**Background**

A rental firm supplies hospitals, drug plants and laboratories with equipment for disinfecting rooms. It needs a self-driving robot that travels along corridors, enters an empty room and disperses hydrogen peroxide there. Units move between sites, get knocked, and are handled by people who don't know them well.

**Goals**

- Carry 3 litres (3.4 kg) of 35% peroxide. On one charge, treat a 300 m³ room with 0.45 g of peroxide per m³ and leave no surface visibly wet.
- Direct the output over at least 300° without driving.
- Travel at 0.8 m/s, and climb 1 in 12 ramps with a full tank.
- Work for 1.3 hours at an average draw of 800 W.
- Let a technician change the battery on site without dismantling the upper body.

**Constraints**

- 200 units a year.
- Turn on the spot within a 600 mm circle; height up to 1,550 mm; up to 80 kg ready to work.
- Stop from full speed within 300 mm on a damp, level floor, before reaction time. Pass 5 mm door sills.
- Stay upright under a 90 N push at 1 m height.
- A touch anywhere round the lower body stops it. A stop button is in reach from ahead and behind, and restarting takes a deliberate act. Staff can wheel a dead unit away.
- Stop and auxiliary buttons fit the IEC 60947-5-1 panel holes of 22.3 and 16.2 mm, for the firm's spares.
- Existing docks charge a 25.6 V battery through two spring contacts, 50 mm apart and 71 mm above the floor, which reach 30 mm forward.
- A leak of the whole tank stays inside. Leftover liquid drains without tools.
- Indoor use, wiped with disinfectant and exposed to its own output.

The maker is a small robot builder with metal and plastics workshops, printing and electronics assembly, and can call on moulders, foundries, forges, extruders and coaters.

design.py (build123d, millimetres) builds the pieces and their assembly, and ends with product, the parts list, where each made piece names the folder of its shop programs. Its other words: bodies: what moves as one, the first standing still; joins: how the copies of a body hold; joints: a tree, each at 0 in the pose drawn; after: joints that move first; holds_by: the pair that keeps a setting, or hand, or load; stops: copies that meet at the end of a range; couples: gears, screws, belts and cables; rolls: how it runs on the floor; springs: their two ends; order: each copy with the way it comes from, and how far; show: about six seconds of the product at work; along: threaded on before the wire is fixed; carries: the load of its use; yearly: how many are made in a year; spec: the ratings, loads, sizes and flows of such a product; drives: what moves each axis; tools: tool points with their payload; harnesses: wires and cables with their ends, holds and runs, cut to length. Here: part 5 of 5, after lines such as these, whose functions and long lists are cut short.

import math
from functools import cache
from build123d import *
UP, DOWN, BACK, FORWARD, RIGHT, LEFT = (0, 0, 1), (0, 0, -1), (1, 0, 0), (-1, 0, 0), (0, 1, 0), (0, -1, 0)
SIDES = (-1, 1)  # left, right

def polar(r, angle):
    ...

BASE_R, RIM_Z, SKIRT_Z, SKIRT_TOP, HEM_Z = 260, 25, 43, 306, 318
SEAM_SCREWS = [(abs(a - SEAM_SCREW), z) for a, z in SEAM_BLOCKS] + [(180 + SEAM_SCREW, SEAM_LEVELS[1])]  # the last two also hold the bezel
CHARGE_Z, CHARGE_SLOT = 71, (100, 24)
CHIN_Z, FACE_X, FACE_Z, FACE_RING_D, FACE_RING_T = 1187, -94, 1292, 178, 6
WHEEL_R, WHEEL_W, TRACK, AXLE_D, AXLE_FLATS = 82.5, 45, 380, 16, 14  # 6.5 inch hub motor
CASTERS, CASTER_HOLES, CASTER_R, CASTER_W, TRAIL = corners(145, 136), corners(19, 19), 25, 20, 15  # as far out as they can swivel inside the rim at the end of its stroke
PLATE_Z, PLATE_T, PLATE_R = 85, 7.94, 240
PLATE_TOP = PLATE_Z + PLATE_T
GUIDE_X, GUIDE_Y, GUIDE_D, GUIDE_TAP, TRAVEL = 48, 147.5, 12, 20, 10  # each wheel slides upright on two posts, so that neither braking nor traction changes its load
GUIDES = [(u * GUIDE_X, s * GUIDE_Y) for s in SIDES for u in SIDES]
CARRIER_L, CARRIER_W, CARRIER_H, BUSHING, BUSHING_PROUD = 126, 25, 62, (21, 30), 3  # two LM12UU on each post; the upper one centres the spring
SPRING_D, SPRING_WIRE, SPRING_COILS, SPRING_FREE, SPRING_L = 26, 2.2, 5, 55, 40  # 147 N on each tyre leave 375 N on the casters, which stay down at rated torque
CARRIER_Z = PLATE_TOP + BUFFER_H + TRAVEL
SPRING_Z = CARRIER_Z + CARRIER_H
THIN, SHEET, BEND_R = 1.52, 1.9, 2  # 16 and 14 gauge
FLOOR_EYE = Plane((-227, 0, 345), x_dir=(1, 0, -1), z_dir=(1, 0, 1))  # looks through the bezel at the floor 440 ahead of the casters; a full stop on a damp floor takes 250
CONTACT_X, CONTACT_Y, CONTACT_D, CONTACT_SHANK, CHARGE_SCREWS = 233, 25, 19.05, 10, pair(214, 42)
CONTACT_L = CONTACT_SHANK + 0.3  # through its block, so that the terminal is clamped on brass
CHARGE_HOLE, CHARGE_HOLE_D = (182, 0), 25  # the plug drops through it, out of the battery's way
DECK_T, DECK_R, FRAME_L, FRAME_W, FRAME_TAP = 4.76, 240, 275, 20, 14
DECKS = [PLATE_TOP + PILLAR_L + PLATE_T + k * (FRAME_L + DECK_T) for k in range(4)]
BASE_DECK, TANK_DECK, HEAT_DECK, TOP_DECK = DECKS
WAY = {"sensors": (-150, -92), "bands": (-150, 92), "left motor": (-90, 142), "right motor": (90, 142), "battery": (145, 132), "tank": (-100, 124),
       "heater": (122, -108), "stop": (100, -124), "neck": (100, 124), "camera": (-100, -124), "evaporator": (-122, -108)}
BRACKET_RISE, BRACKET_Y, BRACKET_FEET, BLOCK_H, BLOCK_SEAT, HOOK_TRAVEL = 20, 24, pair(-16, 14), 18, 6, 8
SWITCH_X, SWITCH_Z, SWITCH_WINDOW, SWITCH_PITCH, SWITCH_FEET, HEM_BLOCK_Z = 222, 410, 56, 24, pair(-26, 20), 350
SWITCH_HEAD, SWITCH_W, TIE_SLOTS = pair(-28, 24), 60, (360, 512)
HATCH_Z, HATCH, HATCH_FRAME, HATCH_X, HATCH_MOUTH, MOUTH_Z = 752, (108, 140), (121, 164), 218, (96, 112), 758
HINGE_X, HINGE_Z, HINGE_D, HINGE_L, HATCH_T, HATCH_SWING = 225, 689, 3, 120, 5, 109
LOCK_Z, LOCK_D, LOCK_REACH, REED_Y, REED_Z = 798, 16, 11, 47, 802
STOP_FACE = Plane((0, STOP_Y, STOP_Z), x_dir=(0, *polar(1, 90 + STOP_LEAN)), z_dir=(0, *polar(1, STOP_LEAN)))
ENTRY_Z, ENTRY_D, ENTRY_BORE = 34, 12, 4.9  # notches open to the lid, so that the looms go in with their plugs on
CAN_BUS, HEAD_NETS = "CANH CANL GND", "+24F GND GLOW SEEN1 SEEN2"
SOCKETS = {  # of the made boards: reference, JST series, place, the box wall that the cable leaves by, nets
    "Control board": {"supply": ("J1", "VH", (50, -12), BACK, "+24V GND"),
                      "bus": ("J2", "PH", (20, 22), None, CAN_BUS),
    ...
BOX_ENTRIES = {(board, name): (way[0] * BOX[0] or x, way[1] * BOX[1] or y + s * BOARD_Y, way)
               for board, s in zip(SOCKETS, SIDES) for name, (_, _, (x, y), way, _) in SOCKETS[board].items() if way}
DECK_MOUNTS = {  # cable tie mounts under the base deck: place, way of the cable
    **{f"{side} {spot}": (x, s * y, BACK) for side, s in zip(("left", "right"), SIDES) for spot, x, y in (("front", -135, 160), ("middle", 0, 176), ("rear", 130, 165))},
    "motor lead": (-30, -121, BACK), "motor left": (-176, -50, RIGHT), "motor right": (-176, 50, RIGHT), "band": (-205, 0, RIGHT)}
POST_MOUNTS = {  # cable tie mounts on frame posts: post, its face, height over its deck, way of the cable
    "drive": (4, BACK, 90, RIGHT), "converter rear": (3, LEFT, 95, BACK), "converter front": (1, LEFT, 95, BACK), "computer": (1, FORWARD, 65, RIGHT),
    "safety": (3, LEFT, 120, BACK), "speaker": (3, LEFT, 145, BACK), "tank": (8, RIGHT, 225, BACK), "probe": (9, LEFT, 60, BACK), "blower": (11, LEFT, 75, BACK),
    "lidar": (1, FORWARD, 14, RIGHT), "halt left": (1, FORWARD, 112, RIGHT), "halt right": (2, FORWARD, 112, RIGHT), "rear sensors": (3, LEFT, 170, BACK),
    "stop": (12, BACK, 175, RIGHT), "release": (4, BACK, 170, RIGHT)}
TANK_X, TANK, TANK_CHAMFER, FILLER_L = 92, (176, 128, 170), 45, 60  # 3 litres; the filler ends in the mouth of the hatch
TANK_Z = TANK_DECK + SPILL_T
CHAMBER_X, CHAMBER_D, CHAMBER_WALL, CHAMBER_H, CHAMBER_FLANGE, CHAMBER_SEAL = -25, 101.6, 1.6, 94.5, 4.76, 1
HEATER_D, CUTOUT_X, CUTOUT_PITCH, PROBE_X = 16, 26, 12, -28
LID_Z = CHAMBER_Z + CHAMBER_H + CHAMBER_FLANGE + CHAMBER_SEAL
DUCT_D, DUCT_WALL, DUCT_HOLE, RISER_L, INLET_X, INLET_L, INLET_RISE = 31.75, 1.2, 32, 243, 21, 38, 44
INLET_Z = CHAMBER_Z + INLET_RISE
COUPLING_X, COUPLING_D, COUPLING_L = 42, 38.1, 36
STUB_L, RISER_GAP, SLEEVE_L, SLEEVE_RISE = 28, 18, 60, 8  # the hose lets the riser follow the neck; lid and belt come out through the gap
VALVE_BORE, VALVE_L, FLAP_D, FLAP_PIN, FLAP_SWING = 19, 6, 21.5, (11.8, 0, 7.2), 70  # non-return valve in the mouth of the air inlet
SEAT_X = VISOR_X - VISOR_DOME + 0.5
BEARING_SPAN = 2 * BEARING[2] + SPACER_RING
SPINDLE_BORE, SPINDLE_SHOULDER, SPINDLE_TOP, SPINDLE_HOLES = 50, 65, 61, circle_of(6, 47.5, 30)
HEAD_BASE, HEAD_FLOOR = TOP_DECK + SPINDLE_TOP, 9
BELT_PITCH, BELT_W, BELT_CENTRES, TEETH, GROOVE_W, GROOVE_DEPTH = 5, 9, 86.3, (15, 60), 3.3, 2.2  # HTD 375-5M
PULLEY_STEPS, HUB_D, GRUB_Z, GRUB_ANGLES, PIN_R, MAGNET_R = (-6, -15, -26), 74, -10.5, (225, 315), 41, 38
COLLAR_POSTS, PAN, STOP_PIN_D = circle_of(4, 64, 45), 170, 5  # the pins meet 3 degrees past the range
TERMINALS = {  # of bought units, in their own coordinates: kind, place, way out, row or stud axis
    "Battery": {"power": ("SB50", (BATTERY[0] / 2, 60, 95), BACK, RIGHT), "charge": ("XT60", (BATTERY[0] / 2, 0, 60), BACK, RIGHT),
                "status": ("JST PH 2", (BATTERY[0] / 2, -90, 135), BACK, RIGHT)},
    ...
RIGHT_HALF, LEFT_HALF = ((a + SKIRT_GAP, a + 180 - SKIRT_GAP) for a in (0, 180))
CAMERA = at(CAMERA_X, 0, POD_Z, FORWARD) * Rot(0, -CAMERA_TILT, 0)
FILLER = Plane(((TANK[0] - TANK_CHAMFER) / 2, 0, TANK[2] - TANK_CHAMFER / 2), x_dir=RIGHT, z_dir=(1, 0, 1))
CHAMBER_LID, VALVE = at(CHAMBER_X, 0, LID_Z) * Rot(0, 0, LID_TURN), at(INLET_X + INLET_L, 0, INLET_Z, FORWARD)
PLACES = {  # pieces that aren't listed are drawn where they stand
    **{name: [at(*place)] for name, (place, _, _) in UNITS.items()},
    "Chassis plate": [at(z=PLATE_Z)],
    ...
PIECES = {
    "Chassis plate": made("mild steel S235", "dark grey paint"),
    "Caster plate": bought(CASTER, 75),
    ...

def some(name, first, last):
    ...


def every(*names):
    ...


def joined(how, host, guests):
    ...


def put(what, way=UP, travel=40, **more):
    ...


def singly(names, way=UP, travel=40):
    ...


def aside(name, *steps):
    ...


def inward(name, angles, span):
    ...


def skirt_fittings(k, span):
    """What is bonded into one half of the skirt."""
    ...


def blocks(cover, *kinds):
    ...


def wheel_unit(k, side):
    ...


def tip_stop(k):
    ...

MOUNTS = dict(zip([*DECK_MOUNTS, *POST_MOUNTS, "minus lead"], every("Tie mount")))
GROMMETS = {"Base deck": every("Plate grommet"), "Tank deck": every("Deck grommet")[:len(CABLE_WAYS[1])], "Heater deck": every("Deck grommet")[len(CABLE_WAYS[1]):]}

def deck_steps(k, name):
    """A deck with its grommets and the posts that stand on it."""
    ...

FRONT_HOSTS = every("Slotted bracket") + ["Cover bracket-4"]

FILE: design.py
def bracket_steps(level):
    rear, front = f"rear bracket {level + 1}", f"front bracket {level + 1}"
    return [aside(rear, put([f"Cover bracket-{level + 1}"]), put([f"Clinch nut-{level + k}" for k in (1, 4, 7)], FORWARD)), put("@" + rear, BACK),
            aside(front, put([FRONT_HOSTS[level]]), put([f"Clinch nut-{level + 11}"], BACK)), put("@" + front), put(some("Bracket screw", 4 * level + 1, 4 * level + 4))]


def flank_steps(k, side, out, *more):
    inside = tuple(-Vector(out))
    return [aside(side + " cloak", put(f"{side} flank"), put(f"{side} strip", inside, 200), put([f"Scan strip-{k}"], inside, 260),
                  put(blocks(side, "hook"), BACK, 40), put(blocks(side, "lug"), FORWARD, 40), *more),
            {"put": [f"@{side} cloak"], "path": [(HOOK_TRAVEL, 0, 0), (0, 300 * out[1], 0)]}, put(some("Cover screw", 3 * k - 2, 3 * k), BACK, 60)]


# Blocks, hooks and lugs are bonded to their covers in a jig that copies the frame's brackets, which takes up the tolerance of the formed shells; the slots take up the frame's.
# Service of the base: five screws free bezel and skirt, whose halves slide off sideways; the battery is unplugged and slides out backward. Its main lead hangs beside its path, and the covers stay on.
# Service of the evaporator: with the covers off, the union's nut and the riser's hose are undone; four screws free the lid, which comes out forward with the drip tube and opens the well.
# Draining needs no tool: a hose on the coupling in the back empties the tray, one on the lance in the hatch the tank.
# Screws, studs and set screws in metal get a medium threadlocker, which isn't listed
JOINS = [
    *[j for k in (1, 2) for j in joined("glue", f"Wheel carrier-{k}", some("Ball bushing", 4 * k - 3, 4 * k))],  # retaining compound
    *joined("glue", "Chassis plate-1", some("Buffer", 1, 4)), *[[buffer, cap, "glue"] for buffer, cap in zip(some("Buffer", 5, 8), every("Spring cap"))],
    *[[strip, band, "glue"] for strip, band in zip(every("Light strip"), every("Light band"))],
    *joined("glue", "Charge block-1", every("Charge contact")),
    *joined("press", "Pump bracket-1", some("Small clinch nut", 1, 2)), *joined("press", "Hall bracket-1", some("Small clinch nut", 3, 4)),
    *[[step["put"][0], half, "glue"] for k, half, span in ((1, "Left skirt-1", LEFT_HALF), (2, "Right skirt-1", RIGHT_HALF)) for step in skirt_fittings(k, span) if "strip" not in step["put"][0]],
    *joined("glue", "Left skirt-1", every("Seam block")), *[[insert, f"Seam block-{min(k, 4)}", "press"] for k, insert in enumerate(every("Seam insert"), 1)],
    ["Charge grommet-1", "Chassis plate-1", "snap"], *[j for deck, grommets in GROMMETS.items() for j in joined("snap", deck + "-1", grommets)],
    *[[f"Clinch nut-{k + 1}", f"Cover bracket-{k % 3 + 1}", "press"] for k in range(9)], ["Clinch nut-10", "Switch bracket-1", "press"],
    *[[nut, host, "press"] for nut, host in zip(some("Clinch nut", 11, 13), FRONT_HOSTS)],
    *joined("press", "Electronics box-1", every("Board standoff")), ["Box gasket-1", "Box lid-1", "glue"],
    *joined("glue", "Base deck-1", [MOUNTS[name] for name in DECK_MOUNTS]), *[[MOUNTS[name], f"Frame post-{spot[0]}", "glue"] for name, spot in POST_MOUNTS.items()],
    [MOUNTS["minus lead"], "Switch bracket-1", "glue"],
    *joined("weld", "Chamber wall-1", every("Chamber flange", "Lid flange", "Air inlet")), *joined("weld", "Chamber lid-1", every("Vapour stub", "Drip gland")),  # TIG from outside, under argon
    ["Jacket-1", "Chamber wall-1", "glue"], *joined("crimp", "Drip tube-1", every("Drip gland", "Hose union")),  # by their ferrules; the union parts at its nut
    *joined("press", "Intake duct-1", every("Air filter", "Duct insert") + some("Small insert", 8, 9)), *joined("press", "Sensor stand-1", some("Small insert", 6, 7)),
    *joined("clamp", "Riser sleeve-1", some("Hose clip", 3, 4)), *joined("press", "Riser sleeve-1", every("Vapour stub", "Riser")),
    *joined("clamp", "Air coupling-1", some("Hose clip", 1, 2)), *joined("press", "Air coupling-1", every("Air inlet", "Blower")),
    *joined("press", "Neck spindle-1", every("Bearing inner ring")), ["Stop pin-1", "Top deck-1", "press"], ["Pulley pin-1", "Neck pulley-1", "press"], ["Magnet-1", "Neck pulley-1", "glue"],
    *joined("press", "Head frame-1", every("Head insert")), *joined("press", "Face rim-1", some("Small insert", 1, 3)),  # all inserts are knurled and set hot
    *[j for shell in every("Left head shell", "Right head shell") for j in joined("glue", shell, every("Head sill", "Face rim", "Seam strap"))],
    *joined("glue", "Face ring-1", every("Visor", "Face pin")), *joined("snap", "Visor-1", every("Eye lens")), ["Nozzle clip-1", "Nozzle-1", "snap"],
    ["Swivel seal-1", "Swivel elbow-1", "press"],
    *joined("glue", "Left flank-1", blocks("Left", "hook", "lug") + ["Left strip-1", "Scan strip-1"]),
    *joined("glue", "Right flank-1", blocks("Right", "hook", "lug") + ["Right strip-1", "Scan strip-2", "Stop plate-1"]),
    *joined("glue", "Front panel-1", blocks("Front", "block") + every("Front hem block", "Chest pod")), ["Bezel pane-1", "Bezel-1", "glue"], ["Pod lens-1", "Chest pod-1", "glue"],
    ["Panel insert-1", "Sensor stand-1", "press"], *joined("press", "Chest pod-1", some("Small insert", 4, 5)),
    *joined("glue", "Rear panel-1", blocks("Rear", "block") + every("Hem block", "Rear strip", "Hatch frame", "Vent collar")),
    *joined("glue", "Hatch frame-1", every("Hatch gasket", "Reed switch", "Drip chute")), ["Hinge pin-1", "Hatch frame-1", "glue"], ["Magnet-2", "Hatch-1", "glue"]]

ORDER = [
    put("Chassis plate"), put("Charge grommet"), put("Pillar"), put(some("Pillar screw", 1, 4), DOWN),
    *[put([f"Caster {part}-{k}" for part in ("plate", "fork", "wheel")], DOWN) for k in (1, 2, 3, 4)], put("Caster screw", DOWN, 100),
    put("Foot", DOWN, 90), put("Foot screw"),
    aside("charge port", put("Charge block"), put("Charge contact", BACK), *singly(["Contact washer", "Contact screw"], FORWARD)), put("@charge port", DOWN, 90), put("Charge screw", DOWN, 100),
    *[step for k in (1, 2, 3, 4) for step in tip_stop(k)],
    put("Guide post"), put("Guide screw", DOWN), put(some("Buffer", 1, 4), UP, 110),  # a gauge sets the posts to the carrier's bores while their screws are tightened
    wheel_unit(1, "left"), put("@left wheel unit", UP, 300), wheel_unit(2, "right"), put("@right wheel unit", UP, 300), put("Suspension spring"),
    *[step for k in (1, 2, 3, 4) for step in (aside(f"bump stop {k}", put([f"Spring cap-{k}"]), put([f"Buffer-{k + 4}"], DOWN)), put(f"@bump stop {k}", UP, 60))],
    put("Spring screw", UP, 60), *singly(["Battery tray", "Tray screw", "Cliff sensor", "Cliff screw", "Skirt mount", "Skirt screw"], UP, 200),
    aside("electrics tier", *deck_steps(0, "Base deck"), put("Lidar"), *singly(["Lidar screw", "Bump plate", "Setting screw", "Bump switch", "Bump screw", [MOUNTS[name] for name in DECK_MOUNTS]], DOWN),
          aside("floor eye", put("Sensor stand"), put("Panel insert", FORWARD), *singly([some("Small insert", 6, 7), "Floor sensor", some("Sensor screw", 1, 2)], tuple(FLOOR_EYE.z_dir))),
          put("@floor eye"), put(some("Stand screw", 1, 2), UP, 120),
          *singly(["Wheel driver", "Computer", "Aerial", "Safety relay", "Converter", "Fuse block", "Contactor", "Main fuse", "Standby battery", "Release relay"]), put(some("Unit screw", 1, 22)),
          aside("box", put("Electronics box"), put("Board standoff", DOWN), put("Box grommet"),
                *singly(["Control board", "Process board"], UP, 60), put(some("Board screw", 1, 8), UP, 60)),
          put("@box", UP, 300), put(some("Hex spacer", 1, 4), UP, 70),
          aside("switch panel", put("Switch bracket"), put(["Clinch nut-10"], FORWARD), put([MOUNTS["minus lead"]], FORWARD, 60), *singly(["Dock receiver", "Sonar", "Drain coupling"], BACK),
                *singly([some("Sensor screw", 3, 4), "Sonar nut", "Coupling nut"], FORWARD, 60)),
          put("@switch panel", BACK, 80), put(some("Bracket screw", 13, 14), UP, 20), *singly(["Main switch", "Speaker"], FORWARD, 60), *singly(["Switch screw", "Speaker screw"], BACK)),
    put("@electrics tier"), put(some("Pillar screw", 5, 8)), put("Battery", BACK, 400), put("Battery screw", UP, 20),
    aside("tank tier", *deck_steps(1, "Tank deck"), *bracket_steps(0)),
    put("@tank tier"), put(some("Post screw", 1, 4)), put(some("Bracket screw", 15, 16), DOWN, 20),
    aside("basin", *singly(["Spill tray", "Outlet washer", "Drain outlet"], UP, 110), put("Outlet nut", DOWN)), *singly(["Long spacer", "@basin"], UP, 300),
    aside("dosing unit", put("Pump bracket"), put(some("Small clinch nut", 1, 2), FORWARD), put("Pump", BACK, 110), put("Pump screw", BACK, 60), put("Leak probe", UP, 140), put("Probe nut", DOWN, 80)),
    put("@dosing unit", UP, 100), put("Spill screw"),
    aside("reservoir", put("Tank"), put("Filler cap", tuple(FILLER.z_dir)), *singly(["Dip tube", "Level probe", "Drain lance"], UP, 200)),
    *singly(["@reservoir", "Tank strap", "Strap screw"], UP, 300),
    aside("heater tier", *deck_steps(2, "Heater deck"), put("Hose union"), put("Union nut", DOWN), put("Heat spacer"),
          aside("hot plate", put("Heater block"), put("Cartridge heater", LEFT, 130), put("Heater set screw", DOWN), *singly(["Thermal cut-out", "Cut-out screw", "Temperature probe"], LEFT),
                put("Evaporator core"), put("Core screw", DOWN, 50), put(["Chamber gasket-1"], UP, 120)),
          put("@hot plate", UP, 300),
          aside("chamber", put("Chamber wall"), put("Air inlet", BACK), put("Chamber flange", DOWN), put("Lid flange")), aside("chamber top", *singly(["Chamber lid", "Vapour stub", "Drip gland"])),
          *singly(["@chamber", "Chamber screw"], UP, 420), {"put": ["Jacket-1"], "in_place": "wound"},
          *singly([["Chamber gasket-2"], "@chamber top", "Chamber lid screw", "Drip tube", "Riser sleeve"], UP, 420), put(some("Hose clip", 3, 4), UP, 80), put("Riser"),
          *singly([every("Valve seat", "Valve flap"), "Air coupling"], BACK), put(some("Hose clip", 1, 2), BACK, 60), put("Blower pad"), put("Blower", BACK, 150), put("Blower screw"),
          put("Heater relay"), put(some("Unit screw", 23, 24)), *bracket_steps(1),
          aside("intake", *singly(["Intake duct", "Duct insert", "Air sensor", some("Unit screw", 25, 26)]), put("Air filter", BACK),
                *singly([some("Small insert", 8, 9), "Flow switch", some("Sensor screw", 5, 6)], RIGHT)),
          put("Short spacer"), put("@intake", RIGHT, 200), put(some("Unit screw", 27, 28), UP, 130)),
    put("@heater tier"), put(some("Post screw", 9, 12)),
    aside("neck", put("Top deck"), put("Stop pin", DOWN),
          aside("neck cartridge", put("Neck housing"), put(["Bearing outer ring-2", "Bearing inner ring-2"], DOWN, 60),
                put("Neck spindle", UP, 90),  # a sleeve backs each inner ring as it is pressed, so that no force passes the balls
                *singly(["Inner spacer", "Bearing spacer", ["Bearing outer ring-1", "Bearing inner ring-1"]], DOWN, 70)),
          put("@neck cartridge"), put("Housing screw", DOWN),
          aside("pulley", put("Neck pulley"), put("Pulley pin"), put(["Magnet-1"], DOWN)), put("@pulley", DOWN),
          *[put([f"Pulley set screw-{k}"], (*polar(1, a), 0), 150) for k, a in enumerate(GRUB_ANGLES, 1)],
          put(every("Pan motor", "Pan motor shaft"), UP, 90), *singly(["Motor screw", "Motor pulley"], DOWN), put(["Pulley set screw-3"], RIGHT),
          {"put": ["Belt-1"], "in_place": "wound"},  # endless: slipped over both pulleys, and tightened by sliding the motor
          aside("home switch", put("Hall bracket"), put(some("Small clinch nut", 3, 4), DOWN), *singly(["Hall switch", "Hall screw"])), put("@home switch", DOWN), put("Hall bracket screw", DOWN),
          put(some("Hex spacer", 5, 8), UP, 80), *bracket_steps(2)),
    put("@neck", UP, 220), put(some("Post screw", 17, 20)),
    *singly(["Shoulder cover", "Collar", "Collar screw"], UP, 130),
    aside("head stand", put("Head frame"), put(some("Head insert", 1, 4)), put(some("Head insert", 5, 6), FORWARD)), *singly(["@head stand", "Head frame screw"], UP, 120),
    put(some("Hex spacer", 9, 12), UP, 120),
    aside("swivel", put("Swivel elbow"), *singly(["Guide ring", "Swivel seal"], DOWN)), *singly(["@swivel", "Elbow washer", "Elbow screw"], UP, 100),
    aside("helmet", put("Face rim"), put(some("Small insert", 1, 3), FORWARD), put("Left head shell", LEFT, 130), *singly(["Head sill", "Seam strap", "Right head shell"], RIGHT, 130)),
    put("@helmet", UP, 150), *singly(["Head screw", "Face board"], FORWARD, 70), put(some("Board screw", 9, 11), FORWARD),
    aside("face", put("Face ring"), put("Face pin", BACK), put("Visor", FORWARD), *[put([f"Eye lens-{k + 1}"], tuple(Plane(eye).z_dir)) for k, eye in enumerate(PLACES["Eye lens"])],
          *singly([["Nozzle washer-1"], "Nozzle"], FORWARD, 130), *singly([["Nozzle washer-2"], "Nozzle spacer", "Wave spring", "Nozzle clip", "Nozzle seal"], BACK, 130)),
    put("@face", FORWARD, 130),  # the nozzle is screwed in over the last 10
    aside("lid", put("Box lid"), put("Box gasket", DOWN)), {"put": ["@lid"], "path": [(0, 0, 170), (-400, 0, 0)]}, put("Lid screw"),
    aside("front", put("Front panel"), *[put([b], BACK) for b in blocks("Front", "block")], put("Front hem block", BACK), *singly(["Chest pod", "Pod lens"], FORWARD),
          *singly([some("Small insert", 4, 5), "Depth camera", "Camera screw"], tuple(-Plane(CAMERA).z_dir))),
    put("@front", FORWARD, 150), put("Panel screw", FORWARD, 60),
    *flank_steps(1, "Left", LEFT),
    *flank_steps(2, "Right", RIGHT, *singly(["Stop plate", every("Stop button", "Stop mushroom"), "Reset button", "Release button"], tuple(STOP_FACE.z_dir), 60),
                 put(every("Stop nut", "Reset nut", "Release nut"), tuple(-STOP_FACE.z_dir), 50)),
    aside("back", put("Hatch frame"), put("Hatch gasket", BACK), *singly(["Reed switch", "Drip chute"], FORWARD),
          aside("door", put("Hatch"), put(["Magnet-2"], FORWARD), put(every("Lock barrel", "Lock cam"), BACK), put("Lock nut", FORWARD)),
          put("@door", BACK, 60), put("Hinge pin", LEFT, 130), *singly(["Lock tongue", "Tongue screw"], FORWARD),
          put("Rear panel", BACK, 150), *[put([b], FORWARD) for b in blocks("Rear", "block")], *singly(["Hem block", "Rear strip", "Vent collar"], FORWARD, 60)),
    put("@back", BACK, 160), put(some("Cover screw", 7, 10), BACK, 60),
    aside("left bumper", put("Left skirt"), *skirt_fittings(1, LEFT_HALF), put(some("Seam block", 1, 2), FORWARD), put(some("Seam block", 3, 4), BACK),
          *inward("Seam insert", [a for a, _ in SEAM_SCREWS], (0, 360))),
    put("@left bumper", LEFT, 320), aside("right bumper", put("Right skirt"), *skirt_fittings(2, RIGHT_HALF)), put("@right bumper", RIGHT, 320),
    aside("nose", put("Bezel"), put("Bezel pane", BACK)), put("@nose", FORWARD),
    *[put([screw], (*polar(1, a), 0), 30) for screw, (a, _) in zip(every("Seam screw", "Bezel screw"), SEAM_SCREWS)]]

# ================================================================ wiring
# Battery rail 25.6 V, 50 A: pack, 60 A fuse, main switch. From there the live bus, 3 A each: standby battery, safety relay, converter, control board, process board, contactor coil.
# Switched bus, behind the contactor: heater 30 A, wheel driver 20 A, and +24S, 5 A, for the outputs of the process board: pan motor, blower, and as +24P pump and heater relay.
# Logic, peroxide sensor, probes and, as +24F, light bands and face hang on the live bus: they go on watching and warning after a stop. +24F and +24P each have a 1.1 A resettable fuse.
# 12 V 3 A from the converter: computer, which feeds both lidars and the camera over USB and drives the speaker. 5 V 0.5 A and 3.3 V are made on each board.
# Stop button: two channels into the safety relay. Its instant contact opens the wheel driver's own stop input, which brakes the wheels; 1 s later its delayed contact drops
# the contactor, which cuts wheels, heater, pump, blower and head. Nothing restarts until the reset button is pressed. The computer stays on.
# Contactor coil, 0.13 A: its fuse on the live bus, the volt-free delayed contact, the thermal cut-out, the coil, the minus bus.
# Hub motors, Hall sensors, encoders and brakes (24 V 0.45 A, closed by their springs without power): wheel driver, on CAN with both boards.
# Brake release: while its button is held, the release relay throws both brakes over from the driver to the standby battery, so that a stopped, switched-off or flat robot can be wheeled away.
# Cliff, floor and bump sensors, sonar, dock receiver and the pack's charging signal: control board. It reverses only to dock, at 0.15 m/s.
# Process board: A4988 for the pan motor, MOSFETs for pump, blower, heater relay and light bands, the gate line of the face ring, and the inputs of all process sensors.
# An AND gate lets the pump run only while the flow switch in the intake is closed by moving air.
# Heater: solid-state relay, then the cartridge. Ties above the heater deck are of ETFE.
def port(unit, name, copy=1, **more):
    kind, place, out, row = TERMINALS[unit][name]
    frame = Plane(PLACES[unit][copy - 1])
    spot = lambda v, origin=Vector(): [round(c, 3) for c in frame.from_local_coords(v) - origin]
    return {"on": f"{unit}-{copy}", "by": kind, "at": spot(place), "out": spot(out, frame.origin), "row": spot(row, frame.origin), **more}


def fuse(way):
    return port("Fuse block", way, pitch=12, amps=30)


def safety(way):
    return port("Safety relay", way, keyed="by coding pins")


def socket(board, name):
    return {"board": board + "-1", "ref": SOCKETS[board][name][0]}


def entry(board, name):
    """The grommet that grips a board's cable in the wall of the box."""
    x, y, way = BOX_ENTRIES[board, name]
    return {"by": f"Box grommet-{list(BOX_ENTRIES).index((board, name)) + 1}", "at": (x, y, BASE_DECK + ENTRY_Z), "along": way}


def tie(bar, copy, face, z):
    """A cable tie that holds a cable upright against a post or pillar."""
    x, y, _ = PLACES[bar][copy - 1].position + Vector(face).normalized() * (FRAME_W / 2 + 4.5)
    return {"tie": f"{bar}-{copy}", "at": (x, y, z), "along": UP}


def rungs(*legs):
    """Ties t1, t2 ... up the frame. Legs: post, its face, heights over its deck."""
    ties = [tie("Frame post", copy, face, DECKS[(copy - 1) // 4] + rise) for copy, face, *rises in legs for rise in rises]
    return {f"t{k}": hold for k, hold in enumerate(ties, 1)}


def mount(name, bundle=4):
    seat = Plane(PLACES["Tie mount"][list(MOUNTS).index(name)])
    return {"tie": MOUNTS[name], "at": tuple(seat.offset(5 + bundle / 2).origin), "along": tuple(seat.x_dir)}


def bracket_tie(z):
    return {"tie": "Switch bracket-1", "at": (SWITCH_X - SHEET / 2, -SWITCH_W / 2 - 2.5, z), "along": UP}


def braided(*via):
    return {"via": list(via), "cover": "braid"}


def inline(out, mate):
    """One half of the plug pair at which the head parts from the body."""
    return {"on": "Frame post-12", "by": "JST SM 5", "at": HOT(61.5, 72, 162), "out": out, "row": UP, "mates": mate}


def probe_plug(out, mate):
    """One half of the plug pair on the temperature probe's own lead."""
    return {"on": "Heater deck-1", "by": "JST SM 2", "at": HOT(CHAMBER_X + PROBE_X, -128, 4), "out": out, "row": BACK, "mates": mate}


def fork(place, along):
    return {"at": place, "along": along}


def over(deck):
    return lambda x, y, rise=0: (x, y, deck + rise)


BASE, MID, HOT, TOP = map(over, DECKS)
COLOURS = "white yellow green blue brown orange violet grey".split()


def strands(nets, *targets, source="board"):
    """Hands a plug's nets out, in order, to the targets: (end, pins, wire size, amps)."""
    pins = enumerate(nets.split(), 1)
    colour = lambda net, pin: "red" if net[0] == "+" else "black" if net == "GND" else COLOURS[pin % len(COLOURS)]
    return [[net, f"{source}.{pin}", f"{end}.{k}", f"{size} {colour(net, pin)}", amps]
            for end, count, size, amps in targets for k, (pin, net) in zip(range(1, count + 1), pins)]


def link(name, after, first, second, via, nets="", size="", amps=0, holds=(), cover=None, cable=None):
    """A harness with two ends."""
    run = ["a", *via, "b"]
    inside = {"cables": [{**cable, "from": "a", "to": "b"}]} if cable else {"wires": strands(nets, ("b", len(nets.split()), size, amps), source="a")}
    return {"name": name, "after": after, "ends": {"a": first, "b": second}, "holds": dict(holds), "runs": [{"via": run, "cover": cover} if cover else run], **inside}


def loom(name, after, plug, targets, holds, runs):
    """A harness from a board in the box. Targets: name: (end, pins, wire size, amps)."""
    board, key = plug
    return {"name": name, "after": after, "ends": {"board": socket(*plug), **{k: t[0] for k, t in targets.items()}}, "holds": {"box": entry(*plug), **holds},
            "runs": runs, "wires": strands(SOCKETS[board][key][4], *[(k, *t[1:]) for k, t in targets.items()])}


def brake(side, end):
    return port("Release relay", f"{side} {end}", keyed="by the colour of the housing")


def motor_lead(k, side, holds, runs):
    return {"name": f"{side.title()} motor", "after": WIRED_BASE, "holds": holds, "runs": runs,
            "ends": {"motor": port("Wheel stator", "lead", k), **{end: port("Wheel driver", f"{side} {end}", keyed="by the length of the lead") for end in ("phases", "feedback")}, "brake": brake(side, "brake")},
            "wires": strands("U V W +5V GND HU HV HW ENCA ENCB BRK1 BRK2", ("phases", 3, "AWG16 silicone", 9), ("feedback", 7, "AWG26 PTFE", 0.05), ("brake", 2, "AWG24 PTFE", 0.45), source="motor")}


def brake_link(side, via):
    return link(f"{side.title()} brake link", WIRED_BASE, port("Wheel driver", side + " brake", keyed="by the colour of the housing"), brake(side, "driver"), via, "DRV1 DRV2", "AWG24", 0.45, cover="twisted")


def sensor_loom(k, side, s, trunk, more=(), more_runs=()):
    """Cliff sensors and bump switches of one side, each from front to back."""
    numbers, spot = ((4, 5, 6), (3, 2, 1))[k - 1], lambda x, y, z: (x, s * y, z)
    runs = [["board", 45, "box"], braided("box", *trunk, "t1"), ["t1", 75, "t2", 95, spot(-190, 80, 132), "cliff1"], ["t2", 175, spot(-140, 115, 142), spot(-116, 180, 145), "cliff2"],
            ["t1", 125, spot(-170, 70, 214), spot(-215, 50, 222), "bump1"], ["m1", 115, spot(-98, 172, 244), spot(-108, 192, 228), "bump2"],
            braided("t1", 155, spot(-158, 100, 210), spot(-168, 150, 244), "m1", 145, "m2", 135, "m3"),
            ["m3", 105, spot(162, 155, 238), spot(178, 138, 228), "bump3"], ["m3", 190, spot(172, 158, 215), "cliff3"]]
    return loom(f"{side.title()} sensors", WIRED_BASE, (CONTROL, f"{side} sensors"),
                {**{f"cliff{n}": (port("Cliff sensor", "plug", copy, keyed="by the length of the lead"), 3, FINE, 0.02) for n, copy in enumerate(numbers, 1)},
                 **{f"bump{n}": (port("Bump switch", "plug", copy, keyed="by the length of the lead"), 2, FINE, 0.01) for n, copy in enumerate(numbers, 1)}, **dict(more)},
                {"t1": tie("Pillar", k, (0, s, 0), 236), "t2": tie("Pillar", k, (0, s, 0), 165), **{f"m{n}": mount(f"{side} {name}", 3) for n, name in enumerate(("front", "middle", "rear"), 1)}},
                [*runs, *more_runs])


CONTROL, PROCESS, WIRED_BASE, WIRED_BODY = "Control board", "Process board", "Battery screw-1", "Post screw-9"
HEAVY, HEATING, SIGNAL, FINE = "10 mm2 silicone", "4 mm2 silicone", "AWG26", "AWG26 PTFE"
USB, HOSE = {"kind": "USB cable", "d": 4, "amps": 0.5}, {"kind": "silicone hose 2x1", "d": 4}
HARNESSES = [
    {"name": "Battery", "after": WIRED_BASE,
     "ends": {"pack": port("Battery", "power"), "fuse": port("Main fuse", "in"), "minus": port("Fuse block", "minus")},
     "holds": {"y": fork(BASE(*WAY["battery"], 3), UP), "t": mount("minus lead", 7)},
     "runs": [["pack", 215, (206, 84, 192), (182, 122, 202), (150, 131, 234), "y"], ["y", 52, "fuse"], ["y", 210, BASE(150, 120, 70), BASE(196, 50, 66), "t", 83, BASE(208, -50, 42), "minus"]],
     "wires": strands("+24V GND", ("fuse", 1, HEAVY, 45), ("minus", 1, HEAVY, 45), source="pack")},
    {"name": "Charge", "after": WIRED_BASE,
     "ends": {"pack": port("Battery", "charge"),
              **{end: {"on": f"Contact screw-{k}", "by": "ring M4", "at": (CONTACT_X - CONTACT_L - 1, s * CONTACT_Y, CHARGE_Z), "out": DOWN, "row": FORWARD}
                 for k, end, s in zip((1, 2), ("plus", "minus"), SIDES)}},
     "holds": {"y": fork((*CHARGE_HOLE, 72), UP)},
     "runs": [["pack", 110, (*CHARGE_HOLE, 130), (*CHARGE_HOLE, PLATE_TOP), "y"], ["y", 75, (202, -12, 42), "plus"], ["y", 75, (202, 12, 42), "minus"]],
     "wires": strands("+29V GND", ("plus", 1, "AWG14 silicone", 15), ("minus", 1, "AWG14 silicone", 15), source="pack")},
    link("Fuse link", WIRED_BASE, port("Main fuse", "out"), port("Main switch", "in"), [175, BASE(214, 78, 48), BASE(190, 68, 118)], "+24V", HEAVY, 45),
    link("Live link", WIRED_BASE, port("Main switch", "out"), port("Fuse block", "live"), [175, BASE(192, -70, 120), BASE(208, -102, 50)], "+24V", HEAVY, 3),
    link("Contactor link", WIRED_BASE, port("Main switch", "out", out=DOWN), port("Contactor", "in", out=BACK), [105, BASE(180, 22, 72)], "+24V", HEAVY, 42),
    link("Switched link", WIRED_BASE, port("Contactor", "out"), port("Fuse block", "switched"), [76, BASE(174, 4, 42)], "+24V", HEAVY, 42),
    link("Drive supply", WIRED_BASE, fuse("drive"), port("Wheel driver", "supply"), [175, BASE(124, -10, 88), "t", 185, BASE(106, 182, 92), BASE(58, 198, 80)],
         "+24V GND", "AWG12 silicone", 17, {"t": mount("drive", 9)}),
    link("Converter supply", WIRED_BASE, fuse("converter"), port("Converter", "in"), [85, BASE(126, -110, 86), "t1", 210, "t2", 205, BASE(-146, -85, 95), BASE(-142, -5, 76)],
         "+24V GND", "AWG18", 1, {"t1": mount("converter rear"), "t2": mount("converter front")}),
    link("Computer supply", WIRED_BASE, port("Converter", "out"), port("Computer", "supply"), [115, BASE(-122, -38, 68), "t", 130, BASE(-114, -175, 68)],
         "+12V GND", "AWG18", 1.8, {"t": mount("computer")}),
    link("Safety supply", WIRED_BASE, safety("power"), fuse("safety"), [110, BASE(38, -136, 122), "t", 110, BASE(136, -116, 96)], "+24V GND", "AWG20", 0.25, {"t": mount("safety")}),
    link("Drive halt", WIRED_BASE, safety("halt"), port("Wheel driver", "halt"), [150, BASE(-60, -150, 128), BASE(-110, -140, 116), "t1", 210, BASE(-132, 0, 108), "t2", 185, BASE(-108, 160, 108), BASE(-60, 198, 84)],
         "HALT1 HALT2", "AWG22", 0.01, {"t1": mount("halt left"), "t2": mount("halt right")}),
    loom("Logic supply", WIRED_BASE, (CONTROL, "supply"), {"fuse": (fuse("logic"), 2, "AWG20", 0.2)}, {}, [["board", 43, "box", 85, BASE(106, -58, 46), BASE(117, -75, 62), "fuse"]]),
    loom("Process supply", WIRED_BASE, (PROCESS, "supply"), {"switched": (fuse("process"), 2, "AWG20", 2.5), "live": (fuse("monitor"), 2, "AWG20", 0.7)}, {},
         [["board", 43, "box"], ["box", 145, BASE(108, 10, 44), BASE(113, -48, 66), "live"], ["box", 115, BASE(108, 10, 44), BASE(114, -28, 64), "switched"]]),
    link("Standby charge", WIRED_BASE, fuse("standby"), port("Standby battery", "in", keyed="by the colour of the housing"), [150, BASE(138, -132, 100), BASE(132, -152, 140)], "+24V GND", "AWG20", 0.2),
    loom("Safety status", WIRED_BASE, (CONTROL, "status"), {"relay": (safety("status"), 2, "AWG24", 0.01)}, {}, [["board", 35, "box", 130, BASE(-36, -102, 60), BASE(-36, -126, 112), "relay"]]),
    loom("Serial", WIRED_BASE, (CONTROL, "serial"), {"computer": (port("Computer", "serial"), 3, SIGNAL, 0.01)}, {},
         [{"via": ["board", 34, "box", 185, BASE(-12, -102, 60), BASE(-24, -140, 128), "computer"], "cover": "twisted"}]),
    link("Board bus", WIRED_BASE, socket(CONTROL, "bus"), socket(PROCESS, "bus"), [60, BASE(20, 0, 36)], CAN_BUS, SIGNAL, 0.05, cover="twisted"),
    loom("Driver bus", WIRED_BASE, (PROCESS, "driver"), {"driver": (port("Wheel driver", "can"), 3, SIGNAL, 0.05)}, {},
         [{"via": ["board", 34, "box", 70, BASE(-48, 118, 52), "driver"], "cover": "twisted"}]),
    link("Left lidar", WIRED_BASE, port("Lidar", "usb", 1), port("Computer", "left lidar"), [130, BASE(-140, -186, 12)], cable=USB),
    link("Right lidar", WIRED_BASE, port("Lidar", "usb", 2), port("Computer", "right lidar"), [175, BASE(-166, 0, 10), BASE(-150, -48, 12), "t", 120, BASE(-130, -155, 14)], holds={"t": mount("lidar")}, cable=USB),
    loom("Floor sensor", WIRED_BASE, (CONTROL, "floor"), {"floor": (port("Floor sensor", "plug"), 3, SIGNAL, 0.04)}, {}, [["board", 41, "box", 170, BASE(-140, -28, 52), BASE(-190, -4, 92), "floor"]]),
    loom("Rear sensors", WIRED_BASE, (CONTROL, "rear sensors"), {"sonar": (port("Sonar", "plug"), 3, SIGNAL, 0.02), "dock": (port("Dock receiver", "plug"), 3, SIGNAL, 0.02)},
         {"m": mount("rear sensors"), "y": fork(BASE(205, -66, 180), (0.6, 0.8, 0)), "low": bracket_tie(TIE_SLOTS[0]), "high": bracket_tie(TIE_SLOTS[1])},
         [["board", 34, "box"], braided("box", 210, BASE(16, -106, 62), BASE(45, -112, 160), "m", 130, BASE(170, -100, 176), "y"),
          ["y", 70, "high", 115, BASE(205, -38, 258), BASE(178, -14, 250), "sonar"], ["y", 120, BASE(221, -42, 145), "low", 75, BASE(228, -42, 44), "dock"]]),
    link("Speaker", WIRED_BASE, port("Computer", "sound"), port("Speaker", "plug"), [140, BASE(35, -160, 138), "t", 195, BASE(150, -100, 165), BASE(172, -15, 198)],
         "SPK1 SPK2", "AWG24", 0.6, {"t": mount("speaker", 3)}, "twisted"),
    motor_lead(1, "left", {"t0": mount("motor lead", 7), "t1": mount("motor left", 7), "t2": mount("motor right", 7), "y": fork(BASE(-50, 165, 78), BACK)},
               [braided("motor", 190, (14, -122, 215), "t0", 200, (-150, -124, 252), (-175, -92, 258), "t1", 105, "t2", 305, (-170, 112, 250), (-112, 140, 232), BASE(*WAY["left motor"]), BASE(-84, 148, 56), "y"),
                ["y", 57, "phases"], ["y", 65, "feedback"], ["y", 205, BASE(10, 160, 90), BASE(100, 164, 76), "brake"]]),
    motor_lead(2, "right", {"t": tie("Pillar", 4, (-1, 1, 0), 232), "y": fork(BASE(50, 165, 78), BACK)},
               [braided("motor", 190, (48, 124, 168), "t", 160, BASE(*WAY["right motor"]), BASE(84, 148, 56), "y"), ["y", 57, "phases"], ["y", 65, "feedback"],
                ["y", 135, BASE(40, 176, 92), BASE(98, 180, 72), "brake"]]),
    brake_link("left", [150, BASE(0, 206, 62), BASE(84, 176, 58)]), brake_link("right", [120, BASE(30, 208, 56), BASE(86, 190, 54)]),
    sensor_loom(1, "left", -1, [155, BASE(-135, -72, 34), BASE(*WAY["sensors"])],
                {"pack": (port("Battery", "status"), 2, FINE, 0.01)}, [["m3", 150, (168, -135, 222), (165, -96, 226), "pack"]]),
    sensor_loom(2, "right", 1, [235, BASE(-108, -2, 40), BASE(-148, 15, 42), BASE(-150, 75, 34), BASE(*WAY["bands"])]),
    {"name": "Heater", "after": WIRED_BODY,
     "ends": {"fuse": fuse("heater"), "relay": port("Heater relay", "in"), "heater": port("Cartridge heater", "out"),
              "feed": fuse("coil"), "safety": safety("coil"), "coil": port("Contactor", "coil"), "trip": port("Thermal cut-out", "in"), "return": port("Thermal cut-out", "out")},
     "holds": {**rungs((3, BACK, 180), (7, BACK, 60, 200)), "c": fork(BASE(138, -66, 118), (0, -0.6, 0.8)), "y": fork(HOT(82, -108, 38), FORWARD)},
     "runs": [["fuse", 150, "t1", 185, MID(*WAY["heater"]), "t2", 145, "t3", 160, HOT(*WAY["heater"]), HOT(112, -108, 28), "y"],
              ["safety", 170, BASE(60, -152, 122), BASE(118, -135, 136), "t1"], ["coil", 130, BASE(132, 14, 88), "c"], ["feed", 85, "c", 85, "t1"],
              ["y", 47, "relay"], ["y", 160, HOT(20, -108, 52), HOT(-28, -98, 46), "heater"], ["y", 125, HOT(40, -85, 74), HOT(12, -68, 74), "trip"], ["y", 140, HOT(30, -95, 78), HOT(0, -72, 78), "return"]],
     "wires": strands("+24V GND", ("relay", 1, HEATING, 23), ("heater", 1, HEATING, 23), source="fuse")
     + [[*way, "AWG20 silicone " + colour, 0.13] for *way, colour in (
         ("+24C", "feed.1", "safety.1", "red"), ("COIL", "safety.2", "trip.1", "orange"), ("COOL", "return.1", "coil.1", "violet"), ("GND", "coil.2", "feed.2", "black"))]},
    link("Heater lead", WIRED_BODY, port("Heater relay", "out"), port("Cartridge heater", "in"), [76, HOT(-10, -94, 30)], "+24V", HEATING, 23),
    loom("Tank", WIRED_BODY, (PROCESS, "tank"),
         {"pump": (port("Pump", "plug"), 2, "AWG24", 0.25), "leak": (port("Leak probe", "plug"), 2, SIGNAL, 0.01),
          "level": (port("Level probe", "plug"), 3, SIGNAL, 0.01), "hatch": (port("Reed switch", "plug"), 2, SIGNAL, 0.01)},
         {**rungs((2, RIGHT, 115, 230), (6, RIGHT, 90)), "m": mount("tank", 3)},
         [["board", 34, "box"], braided("box", 145, BASE(-36, 112, 50), BASE(-92, 115, 84), "t1", 120, "t2", 155, MID(*WAY["tank"]), "t3"), ["t3", 245, MID(-110, 112, 135), MID(-175, 60, 125), MID(-186, 14, 116), "pump"],
          ["t3", 265, MID(-98, 105, 132), MID(-128, 10, 152), MID(-124, -38, 130), "leak"], braided("t3", 240, MID(-50, 126, 180), MID(10, 127, 222), "m"), ["m", 155, MID(112, 112, 228), MID(100, 55, 228), "level"],
          ["m", 220, MID(140, 115, 205), MID(168, 58, 232), "hatch"]]),
    loom("Evaporator", WIRED_BODY, (PROCESS, "evaporator"),
         {"probe": (probe_plug(LEFT, "Probe lead.b"), 2, "AWG26 PTFE", 0.01), "relay": (port("Heater relay", "control"), 2, SIGNAL, 0.02),
          "blower": (port("Blower", "plug"), 2, "AWG22", 1.5), "air": (port("Air sensor", "plug"), 4, SIGNAL, 0.1), "flow": (port("Flow switch", "plug"), 2, FINE, 0.01)},
         {**rungs((1, FORWARD, 160), (5, FORWARD, 60, 205)), "m1": mount("probe"), "m2": mount("blower"), "y": fork(HOT(150, 0, 142), RIGHT)},
         [["board", 40, "box"], braided("box", 210, BASE(-110, 20, 65), BASE(-110, -70, 120), "t1", 205, MID(*WAY["evaporator"]), "t2", 150, "t3", 185, HOT(*WAY["evaporator"]), HOT(-114, -102, 45), "m1"),
          ["m1", 120, HOT(-54, -125, 52), HOT(-53, -158, 34), "probe"], ["m1", 100, HOT(-22, -120, 58), "relay"], ["m1", 160, HOT(0, -108, 76), "m2", 95, HOT(118, -84, 66), "blower"],
          braided("m2", 170, HOT(125, -85, 105), "y"), ["y", 55, "air"], ["y", 170, HOT(160, 60, 135), HOT(166, 100, 95), "flow"]]),
    link("Probe lead", WIRED_BODY, port("Temperature probe", "lead"), probe_plug(RIGHT, "Evaporator.probe"), [64], "PT GND", FINE, 0.01),
    link("Suction hose", WIRED_BODY, port("Dip tube", "hose"), port("Pump", "in"), [280, MID(50, -32, 248), MID(-70, -16, 205)], cable=HOSE),
    link("Dosing hose", WIRED_BODY, port("Pump", "out"), port("Hose union", "hose"), [140, MID(-70, -6, 160)], cable=HOSE),
    link("Drain hose", "Spill screw-1", port("Drain outlet", "hose"), port("Drain coupling", "hose"), [68], cable={"kind": "silicone hose 6x4", "d": 6}),
    loom("Light bands", WIRED_BASE, (PROCESS, "bands"), {"left": (port("Light strip", "plug", 1), 2, "AWG24", 0.2), "right": (port("Light strip", "plug", 2), 2, "AWG24", 0.2)},
         {"t": tie("Pillar", 2, (-1, 1, 0), 246), "m": mount("band", 3)},  # the tails let each half of the skirt stand 150 off while it is plugged
         [["board", 41, "box", 150, BASE(-135, 70, 32), BASE(*WAY["bands"]), "t"], ["t", 230, (-168, 58, 180), (-190, 40, 150), (-196, 66, 196), "right"],
          ["t", 115, (-178, 56, 226), (-200, 28, 248), "m", 270, (-200, -24, 230), (-196, -30, 140), (-194, -68, 192), "left"]]),
    loom("Neck", "Head frame screw-1", (PROCESS, "neck"),
         {"motor": (port("Pan motor", "plug"), 4, "AWG24", 1), "home": (port("Hall switch", "plug"), 3, SIGNAL, 0.01), "head": (inline(RIGHT, "Head.a"), 5, "AWG26 PTFE", 0.06)},
         rungs((4, RIGHT, 115, 230), (8, RIGHT, 75, 215), (12, RIGHT, 110, 200)),
         [["board", 34, "box"], braided("box", 140, BASE(38, 112, 50), BASE(92, 115, 84), "t1", 120, "t2", 140, MID(*WAY["neck"]), "t3", 145, "t4", 200, HOT(*WAY["neck"]), "t5", 95, "t6"),
          ["t6", 165, TOP(40, 128, -20), TOP(6, 132, 20), "motor"], ["t6", 230, TOP(52, 86, -52), TOP(52, 10, -70), TOP(18, -40, -72), "home"],
          ["t5", 80, HOT(66, 110, 146), "head"]]),
    {"name": "Head", "after": "Head frame screw-1",
     "ends": {"a": inline(LEFT, "Neck.head"), "b": socket("Face board", "neck")},
     "holds": {"riser": {"tie": "Riser sleeve-1", "at": (COUPLING_D / 2 + 1.5, 0, LID_Z + SLEEVE_RISE + SLEEVE_L - 4), "along": UP},
               "frame": {"tie": "Head frame-1", "at": (SPINDLE_BORE / 2 - 1.5, 0, HEAD_BASE + 17), "along": UP}},
     "runs": [["a", 100, HOT(38, 12, 172), "riser", 176, "frame"], braided("frame", 240, (50, -6, 1226), (44, -44, 1260), (-30, -52, 1308), "b")],
     "wires": strands(HEAD_NETS, ("b", 5, "AWG26 PTFE", 0.06), source="a")},
    link("Camera", "Panel screw-1", port("Computer", "camera"), port("Depth camera", "usb"),
         [145, "t1", 150, MID(*WAY["camera"]), "t2", 145, "t3", 200, HOT(*WAY["camera"]), "t4", 230, HOT(-125, -35, 185)], holds=rungs((1, LEFT, 215), (5, LEFT, 70, 210), (9, FORWARD, 105)), cable=USB),

    {"name": "Stop button", "after": WIRED_BODY,
     "ends": {"relay": safety("button"), "stop": port("Stop button", "plug"), "reset": port("Reset button", "plug"),
              "release": port("Release button", "plug"), "standby": port("Standby battery", "out"), "brakes": port("Release relay", "supply")},
     "holds": {**rungs((3, LEFT, 225), (7, LEFT, 75, 215), (11, BACK, 110)), "m": mount("stop", 6), "r": mount("release", 3)},
     "runs": [{"via": ["relay", 200, BASE(20, -138, 170), "t1", 145, MID(*WAY["stop"]), "t2", 145, "t3", 200, HOT(*WAY["stop"]), "t4", 210, HOT(94, -45, 168), "m"], "cover": "yellow sleeve"},
              ["m", 200, HOT(84, 122, 195), HOT(30, 96, 215), "stop"], ["m", 200, HOT(88, 128, 168), HOT(25, 112, 160), "reset"], ["m", 210, HOT(90, 130, 145), HOT(25, 116, 124), "release"],
              ["standby", 140, "t1"], ["t1", 270, BASE(128, -112, 200), BASE(128, 0, 176), "r", 190, BASE(126, 160, 140), "brakes"]],
     "wires": strands("S11 S12 S21 S22 S33 S34", ("stop", 4, "AWG22", 0.05), ("reset", 2, "AWG22", 0.05), source="relay")
     + [["+24B", "standby.1", "release.1", "AWG24 red", 1], ["RELEASE", "release.2", "brakes.1", "AWG24 pink", 1], ["GND", "standby.2", "brakes.2", "AWG24 black", 1]]}]

WHEELS = list(zip((1, 2), ("left", "right"), SIDES))
product = {
    "name": "Peroxide disinfection robot",
    "yearly": 200,
    "pieces": {name: piece if "bought" in piece else {"folder": name.lower().replace(" ", "_"), **piece} for name, piece in PIECES.items()},
    "bodies": {
        "chassis": ["Chassis plate-1"],  # with skirt and bezel, which float on their mounts, and the knobs of the switches
        **{f"{side} carrier": [f"Wheel carrier-{k}", f"Wheel stator-{k}", f"Axle cap-{k}", *some("Ball bushing", 4 * k - 3, 4 * k), *some("Axle screw", 2 * k - 1, 2 * k)] for k, side, _ in WHEELS},
        **{f"{side} hub": [f"Wheel rotor-{k}", f"Tyre-{k}"] for k, side, _ in WHEELS},
        **{f"fork {k}": [f"Caster fork-{k}"] for k in (1, 2, 3, 4)}, **{f"roller {k}": [f"Caster wheel-{k}"] for k in (1, 2, 3, 4)},
        **{f"tip roller {k}": [f"Tip roller-{k}"] for k in (1, 2, 3, 4)}, "flap": ["Valve flap-1"],
        "head": every("Neck spindle", "Bearing inner ring", "Inner spacer", "Neck pulley", "Pulley pin", "Head frame", "Head insert", "Head frame screw", "Swivel elbow", "Swivel seal", "Elbow washer", "Elbow screw",
                      "Head sill", "Face rim", "Seam strap", "Left head shell", "Right head shell", "Head screw", "Face board", "Face ring", "Face pin", "Visor", "Eye lens", "Nozzle washer", "Nozzle spacer", "Nozzle",
                      "Guide ring", "Wave spring", "Nozzle clip", "Nozzle seal")
        + some("Pulley set screw", 1, 2) + some("Small insert", 1, 3) + some("Board screw", 9, 11) + some("Hex spacer", 9, 12) + ["Magnet-1"],
        "pan rotor": ["Pan motor shaft-1", "Motor pulley-1", "Pulley set screw-3"],
        "door": ["Hatch-1", "Magnet-2", "Lock barrel-1", "Lock nut-1"], "cam": every("Lock cam", "Lock tongue", "Tongue screw")},
    "joins": JOINS,
    "joints": [
        *[{"name": f"{side} suspension", "type": "slide", "on": "chassis", "moves": f"{side} carrier", "at": (GUIDE_X, s * GUIDE_Y, CARRIER_Z + CARRIER_H / 2), "axis": UP, "range": (-TRAVEL, TRAVEL)} for _, side, s in WHEELS],
        *[{"name": f"{side} wheel", "type": "hinge", "on": f"{side} carrier", "moves": f"{side} hub", "at": (0, s * TRACK / 2, WHEEL_R), "axis": LEFT} for _, side, s in WHEELS],
        *[{"name": f"caster swivel {k}", "type": "hinge", "on": "chassis", "moves": f"fork {k}", "at": (x, y, PLATE_Z - 7), "axis": UP} for k, (x, y) in enumerate(CASTERS, 1)],
        *[{"name": f"caster wheel {k}", "type": "hinge", "on": f"fork {k}", "moves": f"roller {k}", "at": (x + TRAIL, y, CASTER_R), "axis": LEFT} for k, (x, y) in enumerate(CASTERS, 1)],
        *[{"name": f"tip roller {k}", "type": "hinge", "on": "chassis", "moves": f"tip roller {k}", "at": tuple(place.position), "axis": LEFT} for k, place in enumerate(PLACES["Tip roller"], 1)],
        {"name": "air flap", "type": "hinge", "on": "chassis", "moves": "flap", "at": tuple((VALVE * Pos(FLAP_PIN)).position), "axis": RIGHT, "range": (0, FLAP_SWING), "holds_by": "load"},
        {"name": "head pan", "type": "hinge", "on": "chassis", "moves": "head", "at": (0, 0, TOP_DECK + BEARING_SPAN / 2), "axis": UP, "range": (-PAN, PAN)},
        {"name": "pan motor", "type": "hinge", "on": "chassis", "moves": "pan rotor", "at": (0, BELT_CENTRES, TOP_DECK), "axis": UP},
        {"name": "hatch", "type": "hinge", "on": "chassis", "moves": "door", "at": (HINGE_X, 0, HINGE_Z), "axis": RIGHT, "range": (0, HATCH_SWING), "after": {"hatch lock": 90}, "holds_by": "hand"},
        {"name": "hatch lock", "type": "hinge", "on": "door", "moves": "cam", "at": (HATCH_X, 0, LOCK_Z), "axis": BACK, "range": (0, 90), "holds_by": ["Lock barrel-1", "Lock cam-1"]}],
    "stops": [*[{"joint": f"{side} suspension", "at": -TRAVEL, "between": [f"Wheel carrier-{k}", f"Buffer-{2 * k}"]} for k, side, _ in WHEELS],
              *[{"joint": f"{side} suspension", "at": TRAVEL, "between": [f"Ball bushing-{4 * k}", f"Buffer-{2 * k + 4}"]} for k, side, _ in WHEELS],
              {"joint": "air flap", "at": 0, "between": ["Valve flap-1", "Valve seat-1"]},
              {"joint": "hatch", "at": HATCH_SWING, "between": ["Hatch-1", "Rear panel-1"]}],
    "springs": [{"copy": f"Suspension spring-{k}", "from": ["left carrier" if y < 0 else "right carrier", (x, y, SPRING_Z)], "to": ["chassis", (x, y, SPRING_Z + SPRING_L)]} for k, (x, y) in enumerate(GUIDES, 1)],
    "couples": [{"follows": "pan motor", "drive": "head pan", "between": ["Motor pulley-1", "Neck pulley-1"], "belt": "Belt-1"}],
    "drives": [*[{"joint": f"{side} wheel", "by": [f"Wheel stator-{k}", f"Wheel rotor-{k}"], "rated": 5, "peak": 12, "speed": 558, "brake": True} for k, side, _ in WHEELS],
               {"joint": "head pan", "by": ["Pan motor-1", "Pan motor shaft-1"], "rated": 1, "peak": 1.5, "speed": 30}],
    "tools": [{"on": "Tank-1", "at": (TANK_X, 0, TANK_Z + TANK[2] / 2), "payload_kg": 3.4}],  # it has no tool: the payload is the liquid
    "carries": [{"on": ["Tank-1"], "newtons": 34}],
    "rolls": {"along": FORWARD, "wheels": [[f"{side} wheel", f"Tyre-{k}"] for k, side, _ in WHEELS] + [[f"caster wheel {k}", f"Caster wheel-{k}"] for k in (1, 2, 3, 4)]},
    "order": ORDER,
    "harnesses": HARNESSES,
    "show": [{"move": {"roll": 700}, "seconds": 1.5}, {"light": True, "seconds": 0.5}, {"move": {"head pan": 90}, "seconds": 3},
             {"move": {"head pan": -90, "roll": 1400}, "seconds": 6, "steady": True}],
    "spec": {"grams": 62000,
             "size": [None, 2 * BASE_R, 1400], "volts": 25.6, "watts": 800, "run_hours": 1.3, "hot": {"Cartridge heater-1": 150},
             "flows": [{"of": "air", "bar": 0.03, "in": (INLET_X + INLET_L + 8, 0, INLET_Z), "out": (SEAT_X + 10, 0, FACE_Z),
                        "open": {"air flap": FLAP_SWING}, "shut": {"air flap": 0}, "bore": 15}]}}  # with peroxide vapour
